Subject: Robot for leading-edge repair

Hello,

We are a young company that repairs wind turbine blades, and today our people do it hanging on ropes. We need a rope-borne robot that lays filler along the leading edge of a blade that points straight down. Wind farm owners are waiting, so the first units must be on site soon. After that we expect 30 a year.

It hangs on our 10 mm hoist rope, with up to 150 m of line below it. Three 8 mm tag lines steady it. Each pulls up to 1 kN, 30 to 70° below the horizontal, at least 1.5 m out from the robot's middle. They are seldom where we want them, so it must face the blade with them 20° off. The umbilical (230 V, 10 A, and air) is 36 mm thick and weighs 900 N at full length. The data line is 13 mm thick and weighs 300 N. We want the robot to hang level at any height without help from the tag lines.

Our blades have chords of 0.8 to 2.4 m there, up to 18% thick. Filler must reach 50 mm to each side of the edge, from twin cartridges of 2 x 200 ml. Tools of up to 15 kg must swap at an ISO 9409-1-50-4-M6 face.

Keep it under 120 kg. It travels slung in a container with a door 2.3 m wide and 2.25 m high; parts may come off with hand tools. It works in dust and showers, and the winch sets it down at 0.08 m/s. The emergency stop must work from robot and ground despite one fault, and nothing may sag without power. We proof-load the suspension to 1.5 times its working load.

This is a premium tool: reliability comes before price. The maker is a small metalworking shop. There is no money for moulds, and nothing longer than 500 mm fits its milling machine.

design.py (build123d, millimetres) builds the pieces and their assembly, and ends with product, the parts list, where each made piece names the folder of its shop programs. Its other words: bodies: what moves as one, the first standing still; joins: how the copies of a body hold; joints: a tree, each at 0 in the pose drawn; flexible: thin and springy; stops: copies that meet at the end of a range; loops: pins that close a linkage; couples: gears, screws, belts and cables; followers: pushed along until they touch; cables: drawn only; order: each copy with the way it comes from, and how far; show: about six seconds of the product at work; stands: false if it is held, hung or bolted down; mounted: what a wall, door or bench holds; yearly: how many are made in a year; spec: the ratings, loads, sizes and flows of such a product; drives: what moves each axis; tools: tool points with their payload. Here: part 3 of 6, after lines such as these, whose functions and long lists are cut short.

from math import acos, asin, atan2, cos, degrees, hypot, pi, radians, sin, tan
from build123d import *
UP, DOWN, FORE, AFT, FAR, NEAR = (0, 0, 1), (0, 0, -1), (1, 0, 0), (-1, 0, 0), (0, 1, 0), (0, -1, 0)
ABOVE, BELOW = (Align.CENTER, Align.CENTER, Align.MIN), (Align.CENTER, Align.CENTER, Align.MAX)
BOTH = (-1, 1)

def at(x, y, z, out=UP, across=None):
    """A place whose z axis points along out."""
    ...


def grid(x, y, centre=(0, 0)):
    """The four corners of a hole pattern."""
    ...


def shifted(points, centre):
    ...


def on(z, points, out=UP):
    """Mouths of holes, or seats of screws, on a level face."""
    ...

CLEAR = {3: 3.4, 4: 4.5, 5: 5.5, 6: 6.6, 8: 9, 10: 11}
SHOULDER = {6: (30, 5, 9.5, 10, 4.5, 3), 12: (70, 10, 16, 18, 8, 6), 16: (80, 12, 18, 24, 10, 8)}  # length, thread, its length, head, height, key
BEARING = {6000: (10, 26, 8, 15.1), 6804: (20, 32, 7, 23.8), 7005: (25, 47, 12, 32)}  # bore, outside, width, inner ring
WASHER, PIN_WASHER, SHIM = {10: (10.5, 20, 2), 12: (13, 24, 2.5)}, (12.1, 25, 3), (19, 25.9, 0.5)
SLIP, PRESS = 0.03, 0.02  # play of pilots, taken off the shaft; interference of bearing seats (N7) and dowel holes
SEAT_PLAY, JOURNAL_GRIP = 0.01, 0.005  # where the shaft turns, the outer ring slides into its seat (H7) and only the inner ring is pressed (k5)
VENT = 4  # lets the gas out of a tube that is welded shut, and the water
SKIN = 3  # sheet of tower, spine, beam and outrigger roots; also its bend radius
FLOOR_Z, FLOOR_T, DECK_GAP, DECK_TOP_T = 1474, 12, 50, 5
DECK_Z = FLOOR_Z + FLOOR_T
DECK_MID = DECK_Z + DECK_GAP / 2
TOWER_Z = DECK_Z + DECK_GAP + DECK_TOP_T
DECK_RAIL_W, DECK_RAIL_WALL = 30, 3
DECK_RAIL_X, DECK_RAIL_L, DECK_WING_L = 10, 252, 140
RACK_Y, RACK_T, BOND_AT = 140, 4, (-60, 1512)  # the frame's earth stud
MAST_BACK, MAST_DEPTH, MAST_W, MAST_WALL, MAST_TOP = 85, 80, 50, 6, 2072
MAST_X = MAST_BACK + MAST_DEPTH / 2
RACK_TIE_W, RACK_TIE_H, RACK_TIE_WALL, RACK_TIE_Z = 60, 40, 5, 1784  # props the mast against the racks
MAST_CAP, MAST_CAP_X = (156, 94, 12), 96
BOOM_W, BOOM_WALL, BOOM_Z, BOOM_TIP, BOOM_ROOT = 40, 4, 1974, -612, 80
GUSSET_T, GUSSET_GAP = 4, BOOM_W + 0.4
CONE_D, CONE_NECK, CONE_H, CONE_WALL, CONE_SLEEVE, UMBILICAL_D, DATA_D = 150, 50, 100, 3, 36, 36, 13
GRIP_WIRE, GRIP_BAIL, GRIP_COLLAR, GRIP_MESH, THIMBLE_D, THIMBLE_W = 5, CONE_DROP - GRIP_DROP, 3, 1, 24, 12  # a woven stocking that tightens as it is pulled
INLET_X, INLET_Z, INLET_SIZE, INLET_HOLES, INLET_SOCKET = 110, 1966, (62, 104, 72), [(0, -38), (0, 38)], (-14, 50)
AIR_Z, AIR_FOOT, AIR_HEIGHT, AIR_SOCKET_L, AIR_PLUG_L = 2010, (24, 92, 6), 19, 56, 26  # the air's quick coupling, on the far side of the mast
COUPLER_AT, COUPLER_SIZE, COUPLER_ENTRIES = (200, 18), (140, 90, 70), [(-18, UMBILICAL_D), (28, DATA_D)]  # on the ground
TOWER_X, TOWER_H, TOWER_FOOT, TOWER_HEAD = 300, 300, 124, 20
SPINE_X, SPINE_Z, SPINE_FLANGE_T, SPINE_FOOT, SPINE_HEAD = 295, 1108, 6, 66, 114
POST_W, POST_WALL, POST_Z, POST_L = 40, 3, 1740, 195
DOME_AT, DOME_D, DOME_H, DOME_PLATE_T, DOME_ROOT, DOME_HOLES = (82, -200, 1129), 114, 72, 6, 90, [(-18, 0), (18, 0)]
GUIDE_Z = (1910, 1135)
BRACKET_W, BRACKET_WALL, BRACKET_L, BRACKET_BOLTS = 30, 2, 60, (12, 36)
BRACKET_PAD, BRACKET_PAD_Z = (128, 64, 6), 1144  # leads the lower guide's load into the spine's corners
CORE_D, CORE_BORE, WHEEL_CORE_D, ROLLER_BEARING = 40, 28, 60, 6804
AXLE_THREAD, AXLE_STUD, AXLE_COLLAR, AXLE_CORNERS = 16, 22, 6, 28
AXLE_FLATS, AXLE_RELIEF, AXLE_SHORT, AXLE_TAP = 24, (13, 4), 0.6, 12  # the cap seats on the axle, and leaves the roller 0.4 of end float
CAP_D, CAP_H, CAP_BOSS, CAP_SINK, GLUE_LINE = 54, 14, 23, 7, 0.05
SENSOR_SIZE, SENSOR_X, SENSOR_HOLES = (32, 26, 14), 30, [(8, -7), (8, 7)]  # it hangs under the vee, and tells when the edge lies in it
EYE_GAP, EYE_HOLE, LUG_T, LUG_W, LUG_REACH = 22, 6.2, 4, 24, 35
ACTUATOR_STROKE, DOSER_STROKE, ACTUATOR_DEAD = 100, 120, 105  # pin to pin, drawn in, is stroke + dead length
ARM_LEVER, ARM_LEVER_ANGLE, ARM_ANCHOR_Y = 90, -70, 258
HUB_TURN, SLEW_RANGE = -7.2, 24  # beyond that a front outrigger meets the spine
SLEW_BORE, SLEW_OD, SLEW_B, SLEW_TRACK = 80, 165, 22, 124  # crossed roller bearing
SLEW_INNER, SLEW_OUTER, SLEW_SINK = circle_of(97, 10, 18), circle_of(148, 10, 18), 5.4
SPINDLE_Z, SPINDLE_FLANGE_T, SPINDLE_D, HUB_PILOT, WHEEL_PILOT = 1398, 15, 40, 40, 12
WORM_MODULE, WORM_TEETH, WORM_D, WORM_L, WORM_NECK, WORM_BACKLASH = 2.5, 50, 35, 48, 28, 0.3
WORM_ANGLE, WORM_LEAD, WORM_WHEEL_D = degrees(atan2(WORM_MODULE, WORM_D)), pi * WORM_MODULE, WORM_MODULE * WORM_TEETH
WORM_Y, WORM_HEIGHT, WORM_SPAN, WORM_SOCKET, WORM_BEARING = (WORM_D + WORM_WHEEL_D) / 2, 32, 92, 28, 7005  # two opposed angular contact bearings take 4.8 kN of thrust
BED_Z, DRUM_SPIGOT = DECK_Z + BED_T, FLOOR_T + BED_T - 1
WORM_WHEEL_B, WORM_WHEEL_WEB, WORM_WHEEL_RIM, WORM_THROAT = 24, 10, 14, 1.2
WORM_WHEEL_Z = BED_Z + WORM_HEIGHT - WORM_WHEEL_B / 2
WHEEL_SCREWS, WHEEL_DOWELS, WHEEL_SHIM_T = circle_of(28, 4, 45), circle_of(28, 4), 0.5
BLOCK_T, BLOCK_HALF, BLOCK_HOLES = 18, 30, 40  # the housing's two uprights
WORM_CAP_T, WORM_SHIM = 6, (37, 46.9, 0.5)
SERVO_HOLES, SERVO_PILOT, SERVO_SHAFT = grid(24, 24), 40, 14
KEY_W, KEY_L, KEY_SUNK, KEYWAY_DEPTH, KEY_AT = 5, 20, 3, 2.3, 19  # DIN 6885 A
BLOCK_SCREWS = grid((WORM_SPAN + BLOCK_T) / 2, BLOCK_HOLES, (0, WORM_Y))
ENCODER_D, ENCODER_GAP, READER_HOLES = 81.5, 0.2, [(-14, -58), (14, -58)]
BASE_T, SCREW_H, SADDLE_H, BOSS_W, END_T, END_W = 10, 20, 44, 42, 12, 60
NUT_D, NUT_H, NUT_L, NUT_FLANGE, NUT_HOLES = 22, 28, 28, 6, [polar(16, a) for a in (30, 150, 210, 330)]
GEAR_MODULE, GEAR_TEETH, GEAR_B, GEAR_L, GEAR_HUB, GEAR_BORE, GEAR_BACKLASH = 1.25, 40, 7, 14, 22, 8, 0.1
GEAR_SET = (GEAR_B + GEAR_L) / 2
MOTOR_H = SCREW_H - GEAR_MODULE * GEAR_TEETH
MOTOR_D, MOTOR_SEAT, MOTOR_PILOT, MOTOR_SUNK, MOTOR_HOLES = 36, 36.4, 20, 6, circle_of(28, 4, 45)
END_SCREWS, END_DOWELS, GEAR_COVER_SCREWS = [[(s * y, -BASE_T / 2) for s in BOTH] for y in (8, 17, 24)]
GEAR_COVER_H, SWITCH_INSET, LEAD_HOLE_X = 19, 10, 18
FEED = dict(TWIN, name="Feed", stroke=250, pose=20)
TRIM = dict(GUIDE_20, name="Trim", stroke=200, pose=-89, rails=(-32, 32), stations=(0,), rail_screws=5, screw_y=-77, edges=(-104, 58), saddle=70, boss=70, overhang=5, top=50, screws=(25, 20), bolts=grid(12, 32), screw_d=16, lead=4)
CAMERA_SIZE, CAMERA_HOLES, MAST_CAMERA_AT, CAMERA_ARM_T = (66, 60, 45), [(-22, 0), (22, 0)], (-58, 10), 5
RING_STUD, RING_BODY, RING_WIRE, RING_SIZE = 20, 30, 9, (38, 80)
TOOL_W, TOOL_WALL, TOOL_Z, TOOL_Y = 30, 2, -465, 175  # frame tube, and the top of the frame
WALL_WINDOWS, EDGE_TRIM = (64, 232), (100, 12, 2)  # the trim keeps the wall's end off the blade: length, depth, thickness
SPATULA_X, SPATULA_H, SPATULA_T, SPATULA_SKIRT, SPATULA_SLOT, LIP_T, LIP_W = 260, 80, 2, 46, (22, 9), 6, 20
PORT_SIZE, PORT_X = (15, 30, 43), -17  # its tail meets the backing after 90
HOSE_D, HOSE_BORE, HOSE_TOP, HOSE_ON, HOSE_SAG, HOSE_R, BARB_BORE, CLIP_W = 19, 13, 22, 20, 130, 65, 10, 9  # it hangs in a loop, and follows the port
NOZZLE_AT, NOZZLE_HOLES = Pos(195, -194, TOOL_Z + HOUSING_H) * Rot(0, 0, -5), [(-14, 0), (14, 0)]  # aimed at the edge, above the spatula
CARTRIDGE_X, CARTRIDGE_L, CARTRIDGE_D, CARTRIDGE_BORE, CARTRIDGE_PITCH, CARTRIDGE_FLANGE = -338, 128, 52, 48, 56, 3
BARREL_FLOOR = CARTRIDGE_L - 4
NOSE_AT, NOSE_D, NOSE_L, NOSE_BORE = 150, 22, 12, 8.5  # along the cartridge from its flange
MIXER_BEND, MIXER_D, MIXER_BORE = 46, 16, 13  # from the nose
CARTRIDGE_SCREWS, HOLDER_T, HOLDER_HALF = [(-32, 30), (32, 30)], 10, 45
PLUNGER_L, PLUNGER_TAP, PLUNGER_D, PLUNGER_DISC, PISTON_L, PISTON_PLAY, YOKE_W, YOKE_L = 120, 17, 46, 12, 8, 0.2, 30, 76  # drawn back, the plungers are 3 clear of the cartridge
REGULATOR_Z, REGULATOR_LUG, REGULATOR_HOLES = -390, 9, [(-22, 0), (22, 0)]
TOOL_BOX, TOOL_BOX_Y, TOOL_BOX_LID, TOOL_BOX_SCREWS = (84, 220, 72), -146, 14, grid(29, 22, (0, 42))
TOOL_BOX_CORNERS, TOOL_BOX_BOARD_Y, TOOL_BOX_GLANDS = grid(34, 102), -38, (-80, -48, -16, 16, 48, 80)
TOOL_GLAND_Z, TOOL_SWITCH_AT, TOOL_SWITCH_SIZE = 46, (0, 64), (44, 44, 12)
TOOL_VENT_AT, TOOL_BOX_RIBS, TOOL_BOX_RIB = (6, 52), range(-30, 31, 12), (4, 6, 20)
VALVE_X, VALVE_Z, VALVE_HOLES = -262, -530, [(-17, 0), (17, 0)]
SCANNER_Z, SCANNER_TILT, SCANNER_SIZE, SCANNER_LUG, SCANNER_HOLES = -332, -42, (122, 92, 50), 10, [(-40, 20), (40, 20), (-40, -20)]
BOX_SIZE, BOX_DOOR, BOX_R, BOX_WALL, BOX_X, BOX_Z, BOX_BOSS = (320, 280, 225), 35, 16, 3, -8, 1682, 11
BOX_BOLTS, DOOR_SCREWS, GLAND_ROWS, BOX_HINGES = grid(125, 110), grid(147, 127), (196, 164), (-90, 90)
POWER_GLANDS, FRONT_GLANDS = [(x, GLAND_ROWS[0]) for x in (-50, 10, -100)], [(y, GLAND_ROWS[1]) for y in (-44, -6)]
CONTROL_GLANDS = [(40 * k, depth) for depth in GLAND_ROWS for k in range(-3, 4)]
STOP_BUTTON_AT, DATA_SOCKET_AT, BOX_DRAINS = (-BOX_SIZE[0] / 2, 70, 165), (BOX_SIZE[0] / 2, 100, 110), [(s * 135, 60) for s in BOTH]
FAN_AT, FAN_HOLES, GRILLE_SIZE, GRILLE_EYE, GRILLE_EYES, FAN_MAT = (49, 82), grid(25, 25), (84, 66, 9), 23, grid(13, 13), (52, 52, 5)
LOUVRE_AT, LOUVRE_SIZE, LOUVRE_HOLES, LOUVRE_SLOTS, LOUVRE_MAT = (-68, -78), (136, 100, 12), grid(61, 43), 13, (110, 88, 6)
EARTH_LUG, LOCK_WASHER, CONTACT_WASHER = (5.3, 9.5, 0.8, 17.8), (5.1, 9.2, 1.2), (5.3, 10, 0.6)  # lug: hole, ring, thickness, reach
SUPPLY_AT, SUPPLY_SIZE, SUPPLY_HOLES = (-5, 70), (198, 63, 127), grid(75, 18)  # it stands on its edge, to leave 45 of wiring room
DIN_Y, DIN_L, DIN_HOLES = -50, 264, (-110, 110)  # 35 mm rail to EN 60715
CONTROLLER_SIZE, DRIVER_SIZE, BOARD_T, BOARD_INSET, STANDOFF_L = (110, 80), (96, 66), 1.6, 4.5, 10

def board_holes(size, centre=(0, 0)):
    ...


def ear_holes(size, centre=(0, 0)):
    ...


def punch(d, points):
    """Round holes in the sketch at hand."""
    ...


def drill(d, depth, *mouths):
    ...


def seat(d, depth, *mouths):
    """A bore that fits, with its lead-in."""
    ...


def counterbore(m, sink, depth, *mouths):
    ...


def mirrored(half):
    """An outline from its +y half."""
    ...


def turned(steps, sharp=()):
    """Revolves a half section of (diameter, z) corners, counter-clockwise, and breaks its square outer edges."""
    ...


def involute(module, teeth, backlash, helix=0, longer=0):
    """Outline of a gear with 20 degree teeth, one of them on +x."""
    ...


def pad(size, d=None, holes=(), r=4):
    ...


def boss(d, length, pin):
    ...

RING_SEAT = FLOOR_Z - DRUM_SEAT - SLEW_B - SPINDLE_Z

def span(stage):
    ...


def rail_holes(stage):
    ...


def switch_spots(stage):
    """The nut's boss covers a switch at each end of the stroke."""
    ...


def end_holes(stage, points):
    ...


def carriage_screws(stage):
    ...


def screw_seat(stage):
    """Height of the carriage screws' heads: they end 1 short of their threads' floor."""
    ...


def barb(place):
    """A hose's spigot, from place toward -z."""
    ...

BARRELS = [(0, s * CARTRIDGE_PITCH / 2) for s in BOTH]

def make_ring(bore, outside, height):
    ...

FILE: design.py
def make_earth_lug():
    hole, ring, t, reach = EARTH_LUG
    with BuildPart() as lug:
        with BuildSketch():
            Circle(ring / 2)
            Rectangle(4.5, reach - 9, align=(Align.CENTER, Align.MAX))
            punch(hole, [(0, 0)])
        extrude(amount=t)
        with Locations(at(0, -reach, 2.8, FAR)):
            Cylinder(2.8, 10, align=ABOVE)
    return lug.part


def make_gland():
    with BuildPart() as gland:
        turned([(0, -10), (20, -10), (20, 12), (22, 12), (22, 22), (17, 27), (0, 27)])
        for z, height in ((0, 6), (10, 9)):
            with BuildSketch(Plane.XY.offset(z)):
                RegularPolygon(12, 6, major_radius=False)
            extrude(amount=height)
        Hole(6.5)
    return gland.part


def make_gland_nut():
    with BuildPart() as nut:
        with BuildSketch():
            RegularPolygon(13, 6, major_radius=False)
        extrude(amount=5)
        Hole(10)
    return nut.part


SOCKET_H, PLUG_H = 14, 52


def make_panel_socket():
    with BuildPart() as body:
        turned([(0, -14), (17, -14), (17, -10), (20, -10), (20, 0), (26, 0), (26, 3), (21, 3), (21, SOCKET_H), (0, SOCKET_H)], sharp=(3, 5))
    return body.part


def make_cable_plug():
    with BuildPart() as plug:
        turned([(21, 4), (27, 4), (27, 20), (22, 20), (22, PLUG_H - 8), (16, PLUG_H), (0, PLUG_H), (0, SOCKET_H), (21, SOCKET_H)], sharp=(0,))
    return plug.part


RING_EYE = RING_BODY + 2  # height of the ring's lower bar


def make_swivel():
    with BuildPart() as swivel:
        turned([(0, -RING_STUD), (12, -RING_STUD), (12, 0), (30, 0), (30, 14), (24, 18), (0, 18)])
        with BuildSketch(Plane.YZ):
            with Locations((0, RING_BODY)):
                RectangleRounded(24, 30, 10)
            punch(RING_WIRE + 3, [(0, RING_EYE - 1.4)])
        extrude(amount=5, both=True)
    return swivel.part


def make_swivel_ring():
    with BuildPart() as ring:
        with BuildSketch(Plane.XZ, mode=Mode.PRIVATE) as oval:
            with Locations((0, RING_SIZE[1] / 2)):
                RectangleRounded(*RING_SIZE, RING_SIZE[0] / 2 - 5)
        with BuildSketch(Plane.YZ):
            Circle(RING_WIRE / 2)
        sweep(path=Plane.XZ * oval.sketch_local.wire())
    return ring.part


# ---------------------------------------------------------------- bought drives and bearings

def make_actuator(stroke):
    """The rear pin lies along y through the origin, the rod points to +z and the motor lies at -x."""
    top = stroke + ACTUATOR_DEAD - 17
    with BuildPart() as housing:
        with BuildSketch(Plane.XY.offset(14)):
            with Locations((-19, 0)):
                SlotCenterToCenter(38, 44)
        extrude(amount=30)
        fillet(housing.edges().group_by(Axis.Z)[0] + housing.edges().group_by(Axis.Z)[-1], 2.5)
        with BuildSketch(Plane.XZ):
            Circle(10)
            Rectangle(20, 15, align=(Align.CENTER, Align.MIN))
            punch(EYE_HOLE, [(0, 0)])
        extrude(amount=10, both=True)
        turned([(20.3, 44), (33, 44), (33, top - 14), (36, top - 14), (36, top), (20.3, top)], sharp=(0, 1))
        with Locations((-38, 0, 44)):
            Cylinder(17, 58, align=ABOVE)
        with Locations((-38, 0, 14)):
            Cylinder(5, 10, align=BELOW)  # cable gland
    return housing.part


def make_actuator_rod(stroke):
    """Its pin lies along y through the origin."""
    with BuildPart() as rod:
        turned([(0, 45 - stroke - ACTUATOR_DEAD), (20, 45 - stroke - ACTUATOR_DEAD), (20, 8), (16, 10), (0, 10)])
        drill(EYE_HOLE, 20, at(0, 10, 0, FAR))
    return rod.part


def make_gear_motor(tail):
    """Gearbox, motor, and under the rear cap the encoder and, if it is longer, the brake."""
    with BuildPart() as motor:
        turned([(0, -96 - tail), (33, -96 - tail), (33, -96), (35.6, -96), (35.6, -40), (34, -40), (34, -39), (MOTOR_D, -39), (MOTOR_D, 0), (MOTOR_PILOT - SLIP, 0), (MOTOR_PILOT - SLIP, 2.5), (8.2, 2.5), (8.2, -7), (0, -7)])
        drill(3, 7, *on(0, MOTOR_HOLES))
    return motor.part


def make_gear_motor_shaft():
    with BuildPart() as shaft:
        turned([(0, -6.9), (GEAR_BORE - 0.02, -6.9), (GEAR_BORE - 0.02, 20), (0, 20)])
        with Locations((GEAR_BORE - 1, 0, 20)):
            Box(GEAR_BORE, GEAR_BORE, 15, align=BELOW, mode=Mode.SUBTRACT)
    return shaft.part


def make_stage_screw(stage):
    """The drive end points to +z, from the drive block's inner face; the thread is drawn at its major diameter."""
    d, length, journal, tip = stage["screw_d"], span(stage), BEARING[6000][0] + JOURNAL_GRIP, END_T + 1 + GEAR_L
    with BuildPart() as screw:
        turned([(0, -length - 9), (journal, -length - 9), (journal, -length - 1), (12, -length - 1), (12, -length + 3), (d + 0.01, -length + 3), (d + 0.01, -3), (12, -3), (12, 1), (journal, 1),
                (journal, END_T + 1), (GEAR_BORE - 0.02, END_T + 1), (GEAR_BORE - 0.02, tip), (0, tip)], sharp=(3, 5, 6, 8, 10))
        with Locations((GEAR_BORE - 1, 0, tip)):
            Box(GEAR_BORE, GEAR_BORE, 10, align=BELOW, mode=Mode.SUBTRACT)
    return screw.part


def make_stage_nut(stage):
    with BuildPart() as nut:
        with BuildSketch():
            Circle(21)
            Rectangle(42, NUT_H, mode=Mode.INTERSECT)
            punch(CLEAR[4], NUT_HOLES)
        extrude(amount=NUT_FLANGE)
        Cylinder((NUT_D - SLIP) / 2, NUT_L, align=BELOW)
        Hole(stage["screw_d"] / 2 + 0.1)
    return nut.part


def rail_section(stage, play):
    w, h = stage["size"] / 2 + play, stage["rail_h"]
    half = [(w, -play), (w, h - 8.2), (w - 2, h - 6.3), (w - 2, h - 4.8), (w, h - 3), (w, h + play)]
    with BuildSketch(Plane.YZ) as section:
        Polygon(*half, *[(-y, z) for y, z in reversed(half)], align=None)
    return section.sketch


def make_rail(stage):
    mouths = [at(x, 0, stage["rail_h"]) for x in rail_holes(stage)]
    with BuildPart() as rail:
        extrude(rail_section(stage, 0), span(stage) / 2, both=True)
        drill(stage["head"], stage["sink"], *mouths)
        drill(CLEAR[stage["m"]], stage["rail_h"], *mouths)
    return rail.part


def make_carriage(stage):
    h = stage["height"] - stage["gap"]
    with BuildPart() as carriage:
        with Locations((0, 0, stage["gap"])):
            Box(stage["block"], stage["width"], h, align=ABOVE)
            Box(stage["length"], stage["width"] - 1, h - 1.2, align=ABOVE)  # end caps with the wipers
        extrude(rail_section(stage, 0.05), stage["length"] / 2, both=True, mode=Mode.SUBTRACT)
        drill(stage["m"], stage["deep"], *on(stage["height"], stage["holes"]))
    return carriage.part


def make_limit_switch():
    with BuildPart() as switch:
        Box(20, 10, 4.7, align=ABOVE)
        drill(6, 3.2, at(0, 0, 4.7))
        drill(CLEAR[3], 4.7, at(0, 0, 4.7))
    return switch.part


def make_slew_bearing_outer():
    track, mid = SLEW_TRACK + 0.5, SLEW_B / 2
    with BuildPart() as ring:
        turned([(track, 0), (SLEW_OD, 0), (SLEW_OD, SLEW_B), (track, SLEW_B), (track, mid + 6.2), (track + 12.4, mid), (track, mid - 6.2)], sharp=(0, 3))
        drill(9.5, SLEW_SINK, *on(0, SLEW_OUTER, DOWN))
        drill(CLEAR[5], SLEW_B, *on(0, SLEW_OUTER, DOWN))
    return ring.part


def make_slew_bearing_inner():
    """The row of crossed rollers is drawn as one ridge on this ring."""
    track, mid = SLEW_TRACK - 0.5, SLEW_B / 2
    with BuildPart() as ring:
        turned([(SLEW_BORE, 0), (track, 0), (track, mid - 6.45), (SLEW_TRACK + 12.4, mid), (track, mid + 6.45), (track, SLEW_B), (SLEW_BORE, SLEW_B)], sharp=(1, 3, 5))
        drill(5, SLEW_B, *on(0, SLEW_INNER, DOWN))
    return ring.part


def make_worm_wheel():
    """Its rim is throated round the worm. The flanks wrap the worm too, but are drawn straight across"""
    normal = WORM_MODULE * cos(radians(WORM_ANGLE))
    twist = degrees(WORM_WHEEL_B * tan(radians(WORM_ANGLE)) / (WORM_WHEEL_D / 2))
    teeth = Rot(0, 0, -twist / 2) * involute(normal, WORM_TEETH, WORM_BACKLASH, WORM_ANGLE, WORM_THROAT).face()
    with BuildPart() as wheel:
        add(Solid.extrude_linear_with_rotation(teeth, (0, 0, 0), (0, 0, WORM_WHEEL_B), twist))
        with Locations((0, 0, WORM_WHEEL_B / 2)):
            Torus(WORM_Y, WORM_D / 2 - WORM_MODULE, rotation=(0, 0, 180 / WORM_TEETH), mode=Mode.SUBTRACT)
        drill(WORM_WHEEL_D + 2 * (WORM_MODULE - WORM_WHEEL_RIM), WORM_WHEEL_B - WORM_WHEEL_WEB, at(0, 0, WORM_WHEEL_B))
        seat(WHEEL_PILOT, WORM_WHEEL_WEB, at(0, 0, 0, DOWN))
        drill(CLEAR[6], WORM_WHEEL_WEB, *on(WORM_WHEEL_WEB, WHEEL_SCREWS))
        drill(6 + PRESS, WORM_WHEEL_WEB, *on(WORM_WHEEL_WEB, WHEEL_DOWELS))
    return wheel.part


def make_worm():
    bore, b = BEARING[WORM_BEARING][0] + JOURNAL_GRIP, BEARING[WORM_BEARING][2]
    span, end, tip, root = WORM_SPAN / 2, WORM_SPAN / 2 + b, WORM_D + 2 * WORM_MODULE, WORM_D - 2.5 * WORM_MODULE
    floor, depth = WORM_LEAD / 2 - 2.5 * WORM_MODULE * tan(radians(20)), (tip - root) / 2 + 0.5
    with BuildPart(mode=Mode.PRIVATE) as groove:
        with BuildSketch(Plane.XZ):
            Polygon(*mirrored([(root / 2, floor / 2), (root / 2 + depth, floor / 2 + depth * tan(radians(20)))]), align=None)
        with BuildLine():
            Helix(WORM_LEAD, WORM_LEAD, WORM_D / 2)
        sweep(is_frenet=True)
    with BuildPart() as worm:
        turned([(SERVO_SHAFT + 0.02, -end), (bore, -end), (bore, -span), (WORM_NECK, -span), (WORM_NECK, -WORM_L / 2), (tip, -WORM_L / 2), (tip, WORM_L / 2), (WORM_NECK, WORM_L / 2),
                (WORM_NECK, span), (bore, span), (bore, end), (0, end), (0, WORM_SOCKET - end), (SERVO_SHAFT + 0.02, WORM_SOCKET - end)], sharp=(0, 5, 6))
        with Locations((0, 0, -end)):
            Box(SERVO_SHAFT / 2 + KEYWAY_DEPTH, KEY_W + SEAT_PLAY, WORM_SOCKET - 2, align=(Align.MIN, Align.CENTER, Align.MIN), mode=Mode.SUBTRACT)
        for turn in range(-4, 4):
            add(Pos(0, 0, turn * WORM_LEAD) * groove.part, mode=Mode.SUBTRACT)
    return worm.part


def make_slew_servo():
    with BuildPart() as servo:
        for z, length in ((0, 14), (-52, 18), (-71, 78), (-150, 36)):  # gearbox flange, adapter, motor, brake
            with BuildSketch(Plane.XY.offset(z)):
                RectangleRounded(2 * BLOCK_HALF, 2 * BLOCK_HALF, 5)
            extrude(amount=-length)
        turned([(0, -204), (54, -204), (54, -52), (58, -52), (58, 0), (SERVO_PILOT - SLIP, 0), (SERVO_PILOT - SLIP, 3), (SERVO_SHAFT + 0.2, 3), (SERVO_SHAFT + 0.2, -12), (0, -12)])
        drill(4, 11, *on(0, SERVO_HOLES))
        with Locations((0, BLOCK_HALF + 6, -132), (0, BLOCK_HALF + 6, -168)):
            Box(16, 14, 22)  # plugs for power and encoder
    return servo.part


KEY_SEAT = at(SERVO_SHAFT / 2 - KEY_SUNK, 0, KEY_AT, FORE, UP)


def make_key(width=KEY_W):
    with BuildPart() as key:
        with BuildSketch():
            SlotOverall(KEY_L, width)
        extrude(amount=KEY_W)
    return key.part


def make_slew_servo_shaft():
    with BuildPart() as shaft:
        turned([(0, -11.9), (SERVO_SHAFT, -11.9), (SERVO_SHAFT, 32), (0, 32)])
        add(KEY_SEAT * make_key(KEY_W - PRESS), mode=Mode.SUBTRACT)  # P9
    return shaft.part


ENCODER_SET = at(28, 0, 14, FORE)

def make_encoder_ring():
    with BuildPart() as ring:
        turned([(SPINDLE_D, 0), (ENCODER_D, 0), (ENCODER_D, 10), (56, 10), (56, 18), (SPINDLE_D, 18)])
        drill(4, 9, ENCODER_SET)
    return ring.part


def make_encoder_reader():
    with BuildPart() as reader:
        with Locations((0, -ENCODER_D / 2 - ENCODER_GAP, 0)):
            Box(35, 25, 10, align=(Align.CENTER, Align.MAX, Align.MIN))
        fillet(reader.edges().filter_by(Axis.Z), 1.5)
        drill(5.8, 3.2, *on(10, READER_HOLES))
        drill(CLEAR[3], 10, *on(10, READER_HOLES))
    return reader.part


# ---------------------------------------------------------------- bought boxes, electrics and sensors

POWER_SEATS, CONTROL_SEATS = [[at(x, -BOX_SIZE[1] / 2, depth, NEAR) for x, depth in glands] for glands in (POWER_GLANDS, CONTROL_GLANDS)]
POWER_SEATS += [at(BOX_SIZE[0] / 2, y, depth, FORE) for y, depth in FRONT_GLANDS]
DATA_SEAT = at(*DATA_SOCKET_AT, FORE)
STOP_BUTTON_SEAT = at(*STOP_BUTTON_AT, AFT)


def make_enclosure(glands, stop_button=False, hinges=False):
    """Its back lies on z = 0. It is ordered with its holes."""
    w, h, depth = BOX_SIZE
    with BuildPart() as box:
        with BuildSketch():
            RectangleRounded(w, h, BOX_R)
        extrude(amount=depth)
        with BuildSketch(Plane.XY.offset(depth - 12)):
            RectangleRounded(w + 4, h + 4, BOX_R + 2)  # rim
        extrude(amount=8)
        with BuildSketch(Plane.XY.offset(BOX_WALL)):
            RectangleRounded(w - 2 * BOX_WALL, h - 2 * BOX_WALL, BOX_R - BOX_WALL)
        extrude(amount=depth, mode=Mode.SUBTRACT)
        with Locations(*on(depth, DOOR_SCREWS)):
            Cylinder(10.5, 30, align=BELOW)
        with Locations(*on(0, BOX_BOLTS)):
            Cylinder(8, BOX_BOSS, align=ABOVE)
        drill(5, 14, *on(depth, DOOR_SCREWS))
        drill(CLEAR[6], BOX_BOSS, *on(BOX_BOSS, BOX_BOLTS))
        drill(20.2, BOX_WALL, *glands)
        drill(VENT, BOX_WALL, *[at(x, -h / 2, z, NEAR) for x, z in BOX_DRAINS])
        if stop_button:
            drill(22.3, BOX_WALL, STOP_BUTTON_SEAT)
        if hinges:
            with Locations(*[at(-w / 2 - 4, y, depth - 8, FAR) for y in BOX_HINGES]):
                Cylinder(5, 40)
    return box.part


def make_enclosure_door():
    w, h, _ = BOX_SIZE
    with BuildPart() as door:
        with BuildSketch():
            RectangleRounded(w, h, BOX_R)
        extrude(amount=BOX_DOOR)
        fillet(door.edges().group_by(Axis.Z)[-1], 6)
        with BuildSketch():
            RectangleRounded(w - 2 * BOX_WALL, h - 2 * BOX_WALL, BOX_R - BOX_WALL)
        extrude(amount=BOX_DOOR - BOX_WALL, mode=Mode.SUBTRACT)
        with Locations(*DOOR_SCREWS):
            Cylinder(10.5, BOX_DOOR - BOX_WALL, align=ABOVE)
        counterbore(5, 20, BOX_DOOR, *on(BOX_DOOR, DOOR_SCREWS))
        drill(57, BOX_WALL, at(*FAN_AT, BOX_DOOR))
        drill(CLEAR[4], BOX_WALL, *on(BOX_DOOR, shifted(FAN_HOLES, FAN_AT) + shifted(LOUVRE_HOLES, LOUVRE_AT)))
        with Locations(*on(BOX_DOOR, grid(26, 20, LOUVRE_AT))):  # the bars between them back the filter mat
            Box(48, 36, BOX_WALL, align=BELOW, mode=Mode.SUBTRACT)
    return door.part


def make_fan():
    with BuildPart() as fan:
        with BuildSketch():
            RectangleRounded(60, 60, 4)
            punch(57, [(0, 0)])
            punch(4.3, FAN_HOLES)
        extrude(amount=-25)
        Box(59, 3, 2.5, align=BELOW)
        Box(3, 59, 2.5, align=BELOW)
        Cylinder(14, 23, align=BELOW)
        with Locations(*[Rot(0, 0, 360 * k / 7) * Pos(20, 0, -13) * Rot(50, 0, 0) for k in range(7)]):
            Box(14, 16, 1)
    return fan.part


SUPPLY_TERMINALS = [(SUPPLY_SIZE[0] / 2 - 9, 6.6 * k, SUPPLY_SIZE[2] - 22) for k in range(-4, 5)]


def make_power_supply():
    length, width, height = SUPPLY_SIZE
    with BuildPart() as supply:
        Box(length, width, height, align=ABOVE)
        with Locations((length / 2, 0, height)):
            Box(36, width + 1, 60, mode=Mode.SUBTRACT)
        with Locations(*SUPPLY_TERMINALS):
            Box(12, 5.6, 8, align=BELOW)
        drill(56, 2, at(-length / 2, 0, height / 2, AFT))  # fan
        drill(4, 5, *on(0, SUPPLY_HOLES, DOWN))
    return supply.part


def make_din_rail():
    with BuildPart() as rail:
        with BuildSketch(Plane.YZ):
            half = [(13.5, 0), (13.5, 6.5), (17.5, 6.5), (17.5, 7.5), (12.5, 7.5), (12.5, 1)]
            Polygon(*half, *[(-y, z) for y, z in reversed(half)], align=None)
        extrude(amount=DIN_L / 2, both=True)
        drill(CLEAR[4], 1, *[at(x, 0, 1) for x in DIN_HOLES])
    return rail.part


def make_din_device(width, height, depth, poles):
    """A housing that clips over the rail's flanges, with a row of terminals above and below."""
    with BuildPart() as device:
        with Locations((0, 0, 4)):
            Box(width, height, depth - 22, align=ABOVE)
            Box(width, min(45, height - 24), depth - 4, align=ABOVE)
            Box(width, 31, 3.5, align=ABOVE, mode=Mode.SUBTRACT)
        with Locations((0, 0, 6.5)):
            Box(width, 35, 1, align=ABOVE, mode=Mode.SUBTRACT)
        drill(5, 4, *[at(width * ((k + 0.5) / poles - 0.5), s * (height / 2 - 6), depth - 18) for k in range(poles) for s in BOTH])
    return device.part


def sockets(size, centre=(0, 0)):
    ports = min(size[0] // 14, 5)
    return [(centre[0] + 14 * (k - (ports - 1) / 2), centre[1] - size[1] / 2 + 12, size[2] - 8) for k in range(ports)]


def make_module(size):
    """A boxed electronic unit with two mounting ears and a row of sockets."""
    length, width, height = size
    with BuildPart() as module:
        Box(length, width, height, align=ABOVE)
        Box(length + 26, 20, 2, align=ABOVE)
        with Locations(*sockets(size)):
            Box(12, 11, 8, align=ABOVE, mode=Mode.SUBTRACT)
        drill(CLEAR[4], 2, *on(2, ear_holes(size)))
    return module.part


def make_stop_button():
    with BuildPart() as button:
        turned([(0, -44), (21, -44), (21, -12), (22, -12), (22, 0), (29.5, 0), (29.5, 11), (20, 11), (20, 20), (40, 22), (40, 32), (28, 38), (0, 39)], sharp=(3, 5))
    return button.part


def make_stop_button_nut():
    return make_ring(22, 29, 6)


def make_inlet():
    with BuildPart() as inlet:
        Box(*INLET_SIZE, align=ABOVE)
        fillet(inlet.edges().filter_by(Axis.Z), 6)
        with Locations((0, 14, INLET_SIZE[2])):
            Box(INLET_SIZE[0] + 2, 1.5, 3, mode=Mode.SUBTRACT)
        counterbore(5, INLET_SIZE[2] - 8, INLET_SIZE[2], *on(INLET_SIZE[2], INLET_HOLES))
    return inlet.part


def make_inlet_cap():
    with BuildPart() as cap:
        turned([(0, 0), (44, 0), (44, 10), (40, 10), (40, 34), (26, 44), (0, 44)])
    return cap.part


def make_air_socket():
    """Its foot lies on z = 0; the plug goes in at +x, and the tube leaves at -x."""
    with BuildPart() as body:
        add(pad(AIR_FOOT, CLEAR[5], INLET_HOLES))
        Box(AIR_FOOT[0], 24, AIR_HEIGHT, align=ABOVE)
        with Locations(at(0, 0, AIR_HEIGHT, FORE)):
            Cylinder(10, AIR_SOCKET_L)
        with Locations(at(AIR_SOCKET_L / 2, 0, AIR_HEIGHT, FORE)):
            Cylinder(12.5, 14, align=BELOW)  # release sleeve
        seat(12, 18, at(AIR_SOCKET_L / 2, 0, AIR_HEIGHT, FORE))
        drill(8.2, AIR_SOCKET_L, at(AIR_SOCKET_L / 2, 0, AIR_HEIGHT, FORE))
    return body.part


def make_air_plug():
    with BuildPart() as plug:
        turned([(8.2, -18), (12, -18), (12, 4), (16, 4), (16, AIR_PLUG_L), (8.2, AIR_PLUG_L)], sharp=(0, 5))
    return plug.part


def grip_body(d, top, collar, length):
    """Collar and mesh of a cable grip, hanging from top."""
    wide, slim = d + 2 * GRIP_COLLAR, d + 2 * GRIP_MESH
    turned([(d, top - length), (slim, top - length), (slim, top - collar), (wide, top - collar), (wide, top), (d, top)], sharp=(0, 1, 5))


def make_umbilical_grip():
    """Its bail lies in the groove of a thimble that is bolted on through the origin, along y; the cores leave beside the bail."""
    top, foot = THIMBLE_D / 2 - 1, UMBILICAL_D / 2 + GRIP_COLLAR - GRIP_WIRE / 2 - 0.1
    with BuildPart() as grip:
        with BuildLine():
            FilletPolyline((-foot, 0, -GRIP_BAIL - 8), (-foot, 0, top), (foot, 0, top), (foot, 0, -GRIP_BAIL - 8), radius=foot - 4)
        with BuildSketch(Plane((-foot, 0, -GRIP_BAIL - 8))):
            Circle(GRIP_WIRE / 2)
        sweep()
        with BuildSketch(Plane.XZ):
            Circle(THIMBLE_D / 2)
            punch(CLEAR[8], [(0, 0)])
        extrude(amount=THIMBLE_W / 2, both=True)
        grip_body(UMBILICAL_D, -GRIP_BAIL, CONE_SLEEVE, 8 * UMBILICAL_D)
    return grip.part


DATA_GRIP_OFFSET = DATA_D / 2 + 14


def make_data_grip():
    """Its thimble is bolted on through the origin, along y; the line runs up beside it."""
    with BuildPart() as grip:
        with BuildSketch(Plane.XZ):
            with BuildLine():
                Polyline((0, 0), (0, -16), (DATA_GRIP_OFFSET - DATA_D / 2 - GRIP_COLLAR, -52))
            trace(line_width=GRIP_WIRE)
            Circle(9)
            punch(CLEAR[6], [(0, 0)])
        extrude(amount=GRIP_WIRE / 2, both=True)
        with BuildPart(mode=Mode.PRIVATE) as stocking:
            grip_body(DATA_D, -44, 14, 12 * DATA_D)
        add(Pos(DATA_GRIP_OFFSET, 0) * stocking.part)
    return grip.part


def make_coupler():
    """The ground end of the umbilical and of the data line, which enter at -x."""
    length, width, height = COUPLER_SIZE
    with BuildPart() as coupler:
        Box(length, width, height, align=ABOVE)
        fillet(coupler.edges().filter_by(Axis.X), 8)
        for y, d in COUPLER_ENTRIES:
            with Locations(at(-length / 2, y, height / 2, AFT)):
                Cylinder(d / 2 + 6, 26, align=ABOVE)
            drill(d, 26, at(-length / 2 - 26, y, height / 2, AFT))
        with Locations((length / 2, 0, height / 2)):
            Box(30, width - 14, height - 14, mode=Mode.SUBTRACT)
    return coupler.part


def make_camera():
    """It is screwed on through its foot at y = 0, stands toward +y and looks along +x."""
    w, h, depth = CAMERA_SIZE
    with BuildPart() as camera:
        with Locations((0, h / 2 - 7, 0)):
            Box(w, h, depth, align=ABOVE)
        fillet(camera.edges().filter_by(Axis.Z), 4)
        with Locations(at(w / 2, h / 2, depth / 2, FORE)):
            Cylinder(16, 8, align=ABOVE)
        drill(24, 3, at(w / 2 + 8, h / 2, depth / 2, FORE))  # lens
        drill(18, 2, at(-4, h / 2 + 2, depth))
        counterbore(4, depth - 8, depth, *on(depth, CAMERA_HOLES))
    return camera.part


def make_guide_sensor():
    """It looks along +x."""
    length, _, height = SENSOR_SIZE
    with BuildPart() as sensor:
        add(pad(SENSOR_SIZE, r=2))
        drill(9, 1, at(length / 2, 0, height / 2, FORE))
        counterbore(3, height - 6, height, *on(height, SENSOR_HOLES))
    return sensor.part


def make_dome_camera():
    with BuildPart() as dome:
        Cylinder(27, 14, align=ABOVE)
        with BuildSketch(Plane.XZ.shift_origin((0, 0, DOME_H / 2 + 6))):
            Ellipse(DOME_D / 2, DOME_H / 2)
            split(bisect_by=Plane.YZ)
        revolve(axis=Axis.Z)
        drill(22, 6, Rot(0, 0, -50) * at(0, DOME_D / 2 + 1, DOME_H / 2 + 6, FAR))  # lens
        drill(4, 10, *on(0, DOME_HOLES, DOWN))
    return dome.part


def make_scanner():
    length, height, depth = SCANNER_SIZE
    with BuildPart() as scanner:
        with BuildSketch() as face:
            Rectangle(length, height)
            chamfer(face.vertices().group_by(Axis.Y)[0].sort_by(Axis.X)[-1], 26)
            fillet(face.vertices(), 4)
        extrude(amount=depth)
        chamfer(scanner.edges().group_by(Axis.Z)[-1], 1.5)
        with Locations(*[at(x, height / 2, depth / 2, FAR) for x in (-34, 30)]):
            Box(34, 28, 3, align=BELOW, mode=Mode.SUBTRACT)  # windows of laser and camera
        counterbore(5, depth - SCANNER_LUG, depth, *on(depth, SCANNER_HOLES))
    return scanner.part


TOOL_GLAND_SEATS = [at(-TOOL_BOX[0] / 2, y, TOOL_GLAND_Z, AFT) for y in TOOL_BOX_GLANDS]
TOOL_BOARD_POSTS = [(y, x + TOOL_BOX_BOARD_Y) for x, y in board_holes(DRIVER_SIZE)]


def make_tool_box():
    w, length, h = TOOL_BOX
    with BuildPart() as box:
        with BuildSketch():
            RectangleRounded(w, length, 6)
        extrude(amount=h)
        with BuildSketch(Plane.XY.offset(BOX_WALL)):
            RectangleRounded(w - 2 * BOX_WALL, length - 2 * BOX_WALL, 3)
        extrude(amount=h, mode=Mode.SUBTRACT)
        with Locations(*TOOL_BOX_CORNERS):
            Cylinder(6.5, h, align=ABOVE)
        with Locations(*TOOL_BOARD_POSTS):
            Cylinder(3.2, STANDOFF_L, align=ABOVE)
        with Locations(*[(x, -length / 2, 0) for x in TOOL_BOX_RIBS]):
            Box(*TOOL_BOX_RIB, align=ABOVE)
        with Locations(at(TOOL_VENT_AT[0], -length / 2, TOOL_VENT_AT[1], NEAR)):
            Cylinder(8, 5, align=ABOVE)  # membrane vent
        drill(4, 12, *on(h, TOOL_BOX_CORNERS))
        drill(3, 8, *on(STANDOFF_L, TOOL_BOARD_POSTS))
        drill(CLEAR[4], BOX_WALL, *on(BOX_WALL, TOOL_BOX_SCREWS))
        drill(20.2, BOX_WALL, *TOOL_GLAND_SEATS)
    return box.part


def make_tool_box_lid():
    w, length, _ = TOOL_BOX
    with BuildPart() as lid:
        with BuildSketch():
            RectangleRounded(w + 3, length + 3, 7)
        extrude(amount=TOOL_BOX_LID)
        fillet(lid.edges().group_by(Axis.Z)[-1], 3)
        with BuildSketch():
            RectangleRounded(w - 2 * BOX_WALL, length - 32, 3)
        extrude(amount=TOOL_BOX_LID - BOX_WALL, mode=Mode.SUBTRACT)
        counterbore(4, 6, TOOL_BOX_LID, *on(TOOL_BOX_LID, TOOL_BOX_CORNERS))
    return lid.part


def make_regulator():
    """Its back lies on z = 0 and it stands along y; the air enters at -x and leaves at +x."""
    with BuildPart() as regulator:
        with Locations((0, 6, 0)):
            Box(72, 92, 72, align=ABOVE)
        fillet(regulator.edges().filter_by(Axis.Y), 8)
        with Locations(at(0, -40, 36, NEAR)):
            Cylinder(33, 112, align=ABOVE)  # filter bowl
            Cylinder(6, 128, align=ABOVE)  # drain
        counterbore(5, 72 - REGULATOR_LUG, 72, *on(72, REGULATOR_HOLES))
        drill(12, 15, at(0, 52, 36, FAR))
        drill(8.2, 16, *[at(s * 36, -24, 44, (s, 0, 0)) for s in BOTH])
    return regulator.part


def make_regulator_knob():
    with BuildPart() as knob:
        turned([(0, -14), (12, -14), (12, 0), (70, 0), (70, 14), (62, 18), (62, 46), (48, 54), (0, 54)])
    return knob.part


def make_air_valve():
    with BuildPart() as valve:
        Box(44, 27, 18, align=ABOVE)
        with Locations((-40, 0, 0)):
            Box(36, 30, 22, align=ABOVE)  # coil
        with Locations(at(0, -13.5, 9, NEAR), at(22, 0, 9, FORE)):
            Cylinder(7, 18, align=ABOVE)
        drill(8.2, 14, at(0, -31.5, 9, NEAR), at(40, 0, 9, FORE))
        drill(CLEAR[3], 18, *on(18, VALVE_HOLES))
    return valve.part


def make_air_nozzle():
    """Blows the dust off the edge, toward +y."""
    with BuildPart() as nozzle:
        Box(40, 22, 16, align=ABOVE)
        with Locations((0, 0, 16)):
            Cylinder(7.5, 18, align=ABOVE)
        drill(8.2, 14, at(0, 0, 34))
        drill(5, 28, at(0, 0, 34))
        drill(2, 11, at(0, 11, 9, FAR))
        drill(CLEAR[4], 16, *on(16, NOZZLE_HOLES))
    return nozzle.part


def make_cartridge():
    """Two barrels side by side along z; its flange lies below z = 0. Resin and hardener keep their own channels to the nose's end."""
    gallery, apart = CARTRIDGE_L + 6, (NOSE_BORE + 1) / 2
    with BuildPart() as cartridge:
        with BuildSketch():
            RectangleRounded(76, CARTRIDGE_PITCH + CARTRIDGE_D + 8, 16)
            punch(CLEAR[4], CARTRIDGE_SCREWS)
        extrude(amount=-CARTRIDGE_FLANGE)
        with Locations(*BARRELS):
            Cylinder(CARTRIDGE_D / 2, CARTRIDGE_L, align=ABOVE)
        fillet(cartridge.edges().group_by(Axis.Z)[-1], 5)
        with BuildSketch(Plane.XY.offset(CARTRIDGE_L - 1)):
            SlotCenterToCenter(CARTRIDGE_PITCH, 22, rotation=90)
        extrude(amount=15)
        with Locations((0, 0, CARTRIDGE_L)):
            Cylinder(NOSE_D / 2 + 2, NOSE_AT - CARTRIDGE_L, align=ABOVE)
            Cylinder(NOSE_D / 2, NOSE_AT + NOSE_L - CARTRIDGE_L, align=ABOVE)
        drill(CARTRIDGE_BORE, CARTRIDGE_FLANGE + BARREL_FLOOR, *on(-CARTRIDGE_FLANGE, BARRELS, DOWN))
        with Locations(*on(-CARTRIDGE_FLANGE, BARRELS, DOWN)):
            Cone(CARTRIDGE_BORE / 2, CARTRIDGE_BORE / 2 + 1.5, CARTRIDGE_FLANGE, align=BELOW, mode=Mode.SUBTRACT)  # leads the plunger in
        drill(MIXER_BORE, 16, *on(gallery + 6, BARRELS))
        for s in BOTH:
            drill(NOSE_BORE + 2, CARTRIDGE_PITCH / 2 - 1, at(0, s * CARTRIDGE_PITCH / 2, gallery, (0, s, 0)))
            drill(NOSE_BORE, NOSE_AT + NOSE_L - gallery + 1, at(0, s * apart, NOSE_AT + NOSE_L))
    return cartridge.part


def make_cartridge_piston():
    with BuildPart() as piston:
        turned([(0, 0), (CARTRIDGE_BORE - 0.04, 0), (CARTRIDGE_BORE - 0.04, PISTON_L), (0, PISTON_L)])
    return piston.part


def make_static_mixer():
    """Its union nut starts at z = 1; between its two elbows it runs along +x, and its spigot points to -y. Its elements are not drawn"""
    throat = NOSE_L + 8
    with BuildPart() as mixer:
        with BuildLine():
            FilletPolyline((0, 0, throat), (0, 0, MIXER_BEND), (TOOL_Y, 0, MIXER_BEND), (TOOL_Y, -HOSE_TOP, MIXER_BEND), radius=MIXER_D)
        with BuildSketch(Plane.XY.offset(throat)):
            Circle(MIXER_D / 2)
            Circle(MIXER_BORE / 2, mode=Mode.SUBTRACT)
        sweep()
        turned([(NOSE_D, 1), (NOSE_D + 6, 1), (NOSE_D + 6, NOSE_L + 4), (MIXER_D, throat), (MIXER_BORE, throat), (NOSE_D - 3.5, NOSE_L + 2), (NOSE_D - 3.5, NOSE_L), (NOSE_D, NOSE_L)], sharp=(0, 6))
        barb(at(TOOL_Y, -HOSE_TOP, MIXER_BEND, FAR))
    return mixer.part


HOSE_ENDS = (CARTRIDGE_X + NOSE_AT + MIXER_BEND, SPATULA_X + PORT_X)


def make_filler_hose():
    start, end = HOSE_ENDS
    with BuildPart() as hose:
        with BuildLine():
            FilletPolyline((start, 0, -HOSE_TOP), (start, 0, -HOSE_SAG), (end, 0, -HOSE_SAG), (end, 0, -HOSE_TOP), radius=HOSE_R)
        with BuildSketch(Plane((start, 0, -HOSE_TOP))):
            Circle(HOSE_D / 2)
            Circle(HOSE_BORE / 2 - 0.02, mode=Mode.SUBTRACT)
        sweep()
    return hose.part


def make_edge_trim():
    """A channel along y, pushed on from +x over a sheet that lies on z = 0."""
    length, depth, t = EDGE_TRIM
    with BuildPart() as trim:
        with BuildSketch(Plane.XZ):
            with Locations((t - depth / 2, SKIN / 2)):
                RectangleRounded(depth, SKIN + 2 * t, 0.9 * t)
            Rectangle(depth, SKIN, align=(Align.MAX, Align.MIN), mode=Mode.SUBTRACT)
        extrude(amount=length / 2, both=True)
    return trim.part


def make_hose_clip():
    with BuildPart() as clip:
        Cylinder(HOSE_D / 2 + 0.7, CLIP_W)
        with Locations(at(0, HOSE_D / 2 + 4, 0, FORE)):
            Cylinder(4, 16)  # worm and its housing
        Hole(HOSE_D / 2 - 0.02)
    return clip.part


# ---------------------------------------------------------------- where each copy goes, and in which order

# Screws that have no lock nut go in with medium threadlocker; gears, worm and screws are greased.
# Screws and bolts through the boxes' walls are set in sealant.
PLACES, JOINS, JOINTS, LOOPS, COUPLES, FOLLOWERS, STOPS, DRIVES = {}, [], [], [], [], [], [], []
BODIES, ACTUATORS = {"lifting link": []}, {}
HOME = Location()


def xyz(vector):
    return [round(v, 4) for v in vector]


def join(first, second, how):
    JOINS.extend([a, b, how] for a in first for b in second)


class Bench:
    """The steps that build one group. Places and ways are given in its frame; copies go to its body unless told otherwise."""

    def __init__(self, name, body, frame=HOME):
        self.name, self.body, self.frame, self.steps = name, body, frame, []

    def way(self, way, place=HOME):
        frame = self.frame * place
        return xyz((frame * Pos(way)).position - frame.position)

    def copy(self, piece, place, body=None):
        PLACES.setdefault(piece, []).append(self.frame * place)
        name = f"{piece}-{len(PLACES[piece])}"
        BODIES.setdefault(body or self.body, []).append(name)
        return name

    def step(self, names, way, travel, **more):
        self.steps.append({"put": names, "from": way, "travel": travel, **more} if self.steps else {"put": names})

    def put(self, piece, *places, way=None, travel=80, body=None, **joins):
        """Copies that come from way, or else along their own z axis, and what they are joined to."""
        names, by_way = [self.copy(piece, place, body) for place in places], {}
        for name, place in zip(names, places):
            by_way.setdefault(tuple(self.way(way) if way else self.way(UP, place)), []).append(name)
        for direction, together in by_way.items():
            self.step(together, list(direction), travel)
        for how, others in joins.items():
            join(names, others, how)
        return names

    def unit(self, *parts, way, travel=80):
        """The parts (piece, place, body) of one bought unit, which go in together."""
        names = [self.copy(*part) for part in parts]
        self.step(names, self.way(way), travel)
        return names

    def mount(self, group, way, travel, then=None):
        """then: the group's way on, where it is not yet in the open."""
        self.steps.append({"group": group.name, "steps": group.steps})
        moves = {"path": [self.way(Vector(way) * travel), self.way(then)]} if then else {"from": self.way(way), "travel": travel}
        self.steps.append({"put": ["@" + group.name], **moves})

    def screws(self, m, length, *seats, kind="Cap screw", body=None, sunk=0):
        return self.put(f"{kind} M{m}x{length}", *seats, travel=length + sunk + 6, body=body)

    def bolts(self, m, length, grip, *seats, kind="Cap screw", then=None):
        """Screws with lock nuts. then: the nuts' way on from the thread's end."""
        self.screws(m, length, *seats, kind=kind)
        for nut in [s * at(0, 0, -grip, DOWN) for s in seats]:
            self.steps.append({"put": [self.copy(f"Lock nut M{m}", nut)], "path": [self.way((0, 0, length - grip + 3), nut), *([then] if then else [])]})

    def pin(self, d, place, grip, body=None, then=None):
        """A shoulder screw through a fork that is grip wide; place lies in the fork's middle. then: the nut's way on from the thread's end."""
        length, m, thread, *_ = SHOULDER[d]
        if length > grip:
            self.put(f"Pin washer {d}", place * Pos(0, 0, grip / 2), travel=10, body=body)
        self.put(f"Shoulder screw {d}x{length}", place * Pos(0, 0, length - grip / 2), travel=length + thread + 4, body=body)
        under = place * at(0, 0, -grip / 2, DOWN)
        for piece, spot in [(f"Washer M{m}", under), (f"Lock nut M{m}", under * Pos(0, 0, WASHER[m][2]))] if m in WASHER else [(f"Lock nut M{m}", under)]:
            self.steps.append({"put": [self.copy(piece, spot, body)], "path": [self.way((0, 0, thread + 3), spot), *([then] if then else [])]})

    def bearing(self, size, place, way, outer, inner, travel=30):
        return self.unit((f"Bearing {size} outer ring", place, outer), (f"Bearing {size} inner ring", place, inner), way=way, travel=travel)

    def bushes(self, d, boss, place, length):
        self.put(f"Bush {d}", place * at(0, 0, length / 2), place * at(0, 0, -length / 2, DOWN), travel=16, press=boss)

    def joint(self, name, kind, parent, child, place, travel=None, **more):
        """A joint along the z axis of place."""
        JOINTS.append({"name": name, "type": kind, "on": parent, "moves": child, "at": xyz((self.frame * place).position), "axis": self.way(UP, place), **({"range": list(travel)} if travel else {}), **more})


def upright(y, x=0, z=0):
    """A plate drawn in x and z, with its far face at y."""
    return at(x, y, z, NEAR)


def fork(gap, t, x=0, z=0):
    return [upright(-gap / 2, x, z), upright(gap / 2 + t, x, z)]


def fit_actuator(bench, name, parent, lever, rear, front, pin_way, way, kind="Actuator"):
    """Hangs an actuator between two pins; its body swings on the rear one."""
    line = Vector(front) - Vector(rear)
    place = Location(Plane(rear, Vector(pin_way).cross(line), line))
    ACTUATORS[name] = bench.frame * place
    names = bench.unit((kind, place, f"{name} actuator"), (f"{kind} rod", place * Pos(0, 0, line.length), f"{name} rod"), way=way, travel=140)
    out = line.length - ACTUATOR_STROKE - ACTUATOR_DEAD
    bench.joint(f"{name} actuator swing", "hinge", parent, f"{name} actuator", at(*rear, pin_way), (-12, 12))
    bench.joint(f"{name} actuator stroke", "slide", f"{name} actuator", f"{name} rod", place, (round(-out, 1), round(ACTUATOR_STROKE - out, 1)))
    LOOPS.append({"between": [f"{name} rod", lever], "at": xyz((bench.frame * Pos(front)).position), "axis": bench.way(pin_way)})
    return names


def fit_roller(bench, name, kind, length, place, cap):
    """A roller or wheel on its stub axle, along the z axis of place."""
    b = BEARING[ROLLER_BEARING][2]
    bench.put(f"{kind} axle", place, travel=AXLE_STUD + 6)
    roller = Bench(name, name, bench.frame * place * Pos(0, 0, AXLE_COLLAR))
    hub = roller.put(f"{kind} core", HOME)
    roller.put(f"{kind} tread", Pos(0, 0, 1), travel=length + 5, glue=hub)
    for z, way in ((0, DOWN), (length - b - 1, UP)):
        outer, _ = roller.bearing(ROLLER_BEARING, Pos(0, 0, z), way, name, bench.body)
        join([outer], hub, "press")
    bench.mount(roller, xyz((place * Pos(UP)).position - place.position), length + 10)
    end = place * Pos(0, 0, AXLE_COLLAR + length - AXLE_SHORT)
    bench.put(cap, end, travel=20)
    bench.screws(6, 16, end * Pos(0, 0, CAP_H - CAP_SINK), sunk=CAP_SINK)
    bench.joint(name, "hinge", bench.body, name, place)


def fit_stage(stage, frame, base_body, saddle_body, first=None):
    """Builds a screw stage on its base. first: what happens to the base before the rails go on."""
    name, y, half, pose = stage["name"], stage["screw_y"], span(stage) / 2, stage["pose"]
    axis, trim = name.lower(), stage is TRIM
    screw_body, pinion_body = f"{axis} screw", f"{axis} pinion"
    unit = Bench(f"{axis} stage", base_body, frame)
    base = unit.put(f"{name} base", HOME)
    if first:
        first(unit)
    switches = on(0, switch_spots(stage))
    unit.put("Limit switch", *switches, travel=20)
    unit.screws(3, 8, *[s * Pos(0, 0, 1.5) for s in switches])
    unit.put(f"{name} rail", *[Pos(0, r) for r in stage["rails"]], travel=30)
    unit.screws(stage["m"], stage["screws"][0], *[at(x, r, stage["rail_h"] - stage["sink"]) for x in rail_holes(stage) for r in stage["rails"]], sunk=stage["sink"])
    carriages = unit.put(f"{name} carriage", *[Pos(pose + x, r) for x in stage["stations"] for r in stage["rails"]], way=FORE, travel=half - pose + 2 * stage["length"], body=saddle_body)
    unit.put("Dowel 4x16", *[hole * Pos(0, 0, -8) for hole in end_holes(stage, END_DOWELS)], travel=20, press=base)

    drive_end, far_end, nut_at = at(-half, y, 0, AFT, NEAR), at(half, y, 0, FORE), at(pose - stage["saddle"] / 2, y, SCREW_H, AFT, NEAR)
    rider = Bench(f"{axis} saddle", saddle_body, frame)
    rider.put("Slider" if trim else "Saddle", at(pose, 0, 0, FORE))
    screw, nut = rider.unit((f"{name} screw", drive_end * Pos(0, SCREW_H), screw_body), (f"{name} nut", nut_at, saddle_body), way=AFT, travel=half - pose + stage["saddle"])
    rider.screws(4, 14, *[nut_at * s for s in on(NUT_FLANGE, NUT_HOLES)])
    for end, way in ((drive_end, AFT), (far_end, FORE)):  # each bearing is pressed on by its inner ring, and the blocks slide over the outer ones
        _, inner = rider.bearing(6000, end * Pos(0, SCREW_H, 1), way, base_body, screw_body)
        join([inner], [screw], "press")
    unit.mount(rider, UP, 60)
    unit.screws(stage["m"], stage["screws"][1], *[at(pose + u, v, screw_seat(stage)) for u, v in carriage_screws(stage)], body=saddle_body, sunk=6)

    blocks = []
    for piece, end, way in (("Drive block", drive_end, AFT), ("End block", far_end, FORE)):
        group = Bench(f"{axis} {piece.lower()}", base_body, frame * end)
        blocks += group.put(piece, HOME)
        if piece == "End block":  # the shim is picked, from 0.1 to 1, to leave the screw without end play; the block slides off again for each trial
            group.put("Shim", Pos(0, SCREW_H, BEARING[6000][2] + 1), way=DOWN, travel=20)
        if piece == "Drive block":
            face = Pos(0, MOTOR_H, MOTOR_SUNK)
            kind = "Trim motor" if trim else "Stage motor"
            motor = group.unit((kind, face, base_body), (f"{kind} shaft", face * Rot(0, 0, 180 / GEAR_TEETH), pinion_body), way=DOWN, travel=40)
            group.screws(3, 8, *[face * s for s in on(END_T - MOTOR_SUNK - 3.2, MOTOR_HOLES)], sunk=4)
        unit.mount(group, way, 150 if piece == "Drive block" else 30)
        unit.screws(5, 16, *[end * s for s in on(END_T - 5.5, END_SCREWS)], sunk=6)
    gears = []
    for h, turn, body in ((SCREW_H, 0, screw_body), (MOTOR_H, 180 / GEAR_TEETH, pinion_body)):
        place = drive_end * Pos(0, h, END_T + 1) * Rot(0, 0, turn)
        gears += unit.put("Stage gear", place, travel=24, body=body)
        unit.screws(4, 8, place * at(GEAR_BORE / 2 + 7, 0, GEAR_SET, FORE), kind="Set screw", body=body)
    unit.put("Gear cover", drive_end * Pos(0, 0, END_T), travel=30)
    unit.screws(4, 25, *[drive_end * s for s in on(END_T + GEAR_COVER_H - 1, GEAR_COVER_SCREWS)], sunk=4)

    travel = (-stage["stroke"] / 2 - pose, stage["stroke"] / 2 - pose)
    if stage is FEED:
        unit.joint(axis, "slide", base_body, saddle_body, at(pose, 0, stage["height"], FORE), travel)
    else:
        unit.joint(axis, "slide", saddle_body, base_body, at(pose, 0, stage["height"], AFT), travel)
    for body, h in ((screw_body, SCREW_H), (pinion_body, MOTOR_H)):
        unit.joint(body, "hinge", base_body, body, at(-half, y, h, FORE))
    COUPLES.append({"follows": screw_body, "drive": axis, "ratio": -360 / stage["lead"], "between": [screw, nut], "unit": True})
    COUPLES.append({"follows": pinion_body, "drive": screw_body, "ratio": -1, "between": gears[::-1]})
    STOPS.extend({"joint": axis, "at": end, "between": [carriages[k], block]} for end, k, block in zip(travel, (0, -2), blocks))
    # 1.3 N m on Tr16 x 4 at 32%; 0.2 N m on a 5 mm ball screw at 78% with the gears; the peaks are at the drivers' limits, 1.5 times the rated current
    DRIVES.append({"joint": axis, "by": motor, **(dict(rated=650, peak=975, speed=9) if trim else dict(rated=190, peak=290, speed=50 if stage is FEED else 115, brake=True))})
    return unit


works = Bench("robot", "frame")

# The deck, mast, racks and tower: one TIG weldment
floor = works.put("Deck floor", Pos(0, 0, FLOOR_Z))
mast = works.put("Mast", at(MAST_X, 0, DECK_Z, NEAR, UP), way=UP, weld=floor)
rails = works.put("Deck rail", *[Pos(DECK_RAIL_X, s * (RACK_Y + DECK_RAIL_W / 2), DECK_MID) for s in BOTH], weld=floor)
for s, rail in zip(BOTH, rails):
    wing = works.put("Deck wing", at(DECK_RAIL_X - DECK_RAIL_W / 2, s * RACK_Y, DECK_MID, UP, (0, s, 0)), weld=floor + [rail])
    works.put("Actuator lug", *[Pos(DECK_RAIL_X + LUG_REACH, s * ARM_ANCHOR_Y, DECK_MID + z) for z in (-EYE_GAP / 2 - LUG_T, EYE_GAP / 2)], way=FORE, travel=20, weld=wing)
deck_top = works.put("Deck top", Pos(0, 0, DECK_Z + DECK_GAP), travel=MAST_TOP - DECK_Z, weld=rails + mast)
tower = works.put("Tower", at(TOWER_X, 0, TOWER_Z, AFT, NEAR), way=FORE, travel=200, weld=deck_top)
post = works.put("Guide post", at(TOWER_X - SKIN - POST_W / 2, 0, POST_Z, NEAR, UP), way=UP, travel=120, weld=tower)
GUIDE_AT = [Pos(TOWER_X - SKIN + BRACKET_L, 0, GUIDE_Z[0]), Pos(SPINE_X + BRACKET_PAD[2] + BRACKET_L, 0, GUIDE_Z[1])]
works.put("Guide bracket", GUIDE_AT[0], way=FORE, weld=post)
racks = works.put("Box rack", *fork(2 * (RACK_Y - RACK_T), RACK_T, BOX_X, BOX_Z), way=UP, weld=floor)
works.put("Rack tie", at(MAST_BACK - RACK_TIE_W / 2, RACK_T - RACK_Y, RACK_TIE_Z, UP, FAR), weld=racks + mast)
gussets = works.put("Boom gusset", *fork(GUSSET_GAP, GUSSET_T, MAST_BACK, BOOM_Z), way=AFT, weld=mast)
AIR_PAD = at(INLET_X, MAST_W / 2, AIR_Z, FAR, AFT)
works.put("Inlet pad", upright(-MAST_W / 2, INLET_X, INLET_Z), AIR_PAD, travel=20, weld=mast)
works.put("Mast cap", Pos(MAST_CAP_X, 0, MAST_TOP), weld=mast + gussets)
works.put("Plug 40", at(TOWER_X - SKIN - POST_W / 2, 0, POST_Z + POST_L), travel=20, press=post)

# Slewing drive
drum = works.put("Slew drum", Pos(0, 0, FLOOR_Z), way=DOWN, travel=30)
ring_at = Pos(0, 0, SPINDLE_Z + RING_SEAT)
works.unit(("Slew bearing outer ring", ring_at, "frame"), ("Slew bearing inner ring", ring_at * Rot(0, 0, HUB_TURN), "hub"), way=DOWN, travel=50)

works.screws(5, 60, *[ring_at * s for s in on(SLEW_SINK, SLEW_OUTER, DOWN)], sunk=20)
HUB = Rot(0, 0, HUB_TURN)
spindle_at, wheel_at = HUB * Pos(0, 0, SPINDLE_Z), HUB * Pos(0, 0, WORM_WHEEL_Z)
WORM_AT = at(0, WORM_Y, BED_Z + WORM_HEIGHT, FORE)  # z runs along the worm
servo_face, cap_at = [WORM_AT * Pos(0, 0, s * (WORM_SPAN / 2 + BLOCK_T)) for s in BOTH]
shaft = Bench("worm and bearings", "worm")
worm = shaft.put("Worm", WORM_AT)
for s in BOTH:
    _, inner = shaft.bearing(WORM_BEARING, WORM_AT * at(0, 0, s * WORM_SPAN / 2, (0, 0, s)), (s, 0, 0), "frame", "worm")
    join([inner], worm, "press")
keyed = Bench("slew servo", "worm", servo_face)
servo = keyed.unit(("Slew servo", HOME, "frame"), ("Slew servo shaft", HOME, "worm"), way=DOWN)
keyed.put("Key 5x20", KEY_SEAT, travel=10, press=servo[1:])
worm_drive = Bench("worm drive", "frame")
worm_drive.put("Worm housing", Pos(0, 0, DECK_Z))
worm_drive.mount(shaft, FORE, 130)
worm_drive.mount(keyed, AFT, 45)
worm_drive.screws(4, 25, *[servo_face * s for s in on(BLOCK_T, SERVO_HOLES)])
worm_drive.put("Worm shim", WORM_AT * Pos(0, 0, WORM_SPAN / 2 + BEARING[WORM_BEARING][2]), travel=12)  # picked, from 0.1 to 1, to leave the worm without end play
worm_drive.put("Worm cap", cap_at, travel=12)
worm_drive.screws(6, 16, *[cap_at * s for s in on(WORM_CAP_T, SERVO_HOLES)], kind="Button screw")
works.mount(worm_drive, UP, 40, then=(-400, 0, 0))
works.screws(8, 20, *on(BED_Z, BLOCK_SCREWS), sunk=70)
encoder_at = Pos(0, 0, BED_Z)
works.unit(("Encoder ring", encoder_at * Rot(0, 0, 180), "hub"), ("Encoder reader", encoder_at, "frame"), way=UP, travel=80)
works.screws(3, 12, *on(BED_Z + 6.8, READER_HOLES))  # the reader's gap is set on a gauge that stands in the bed's bore
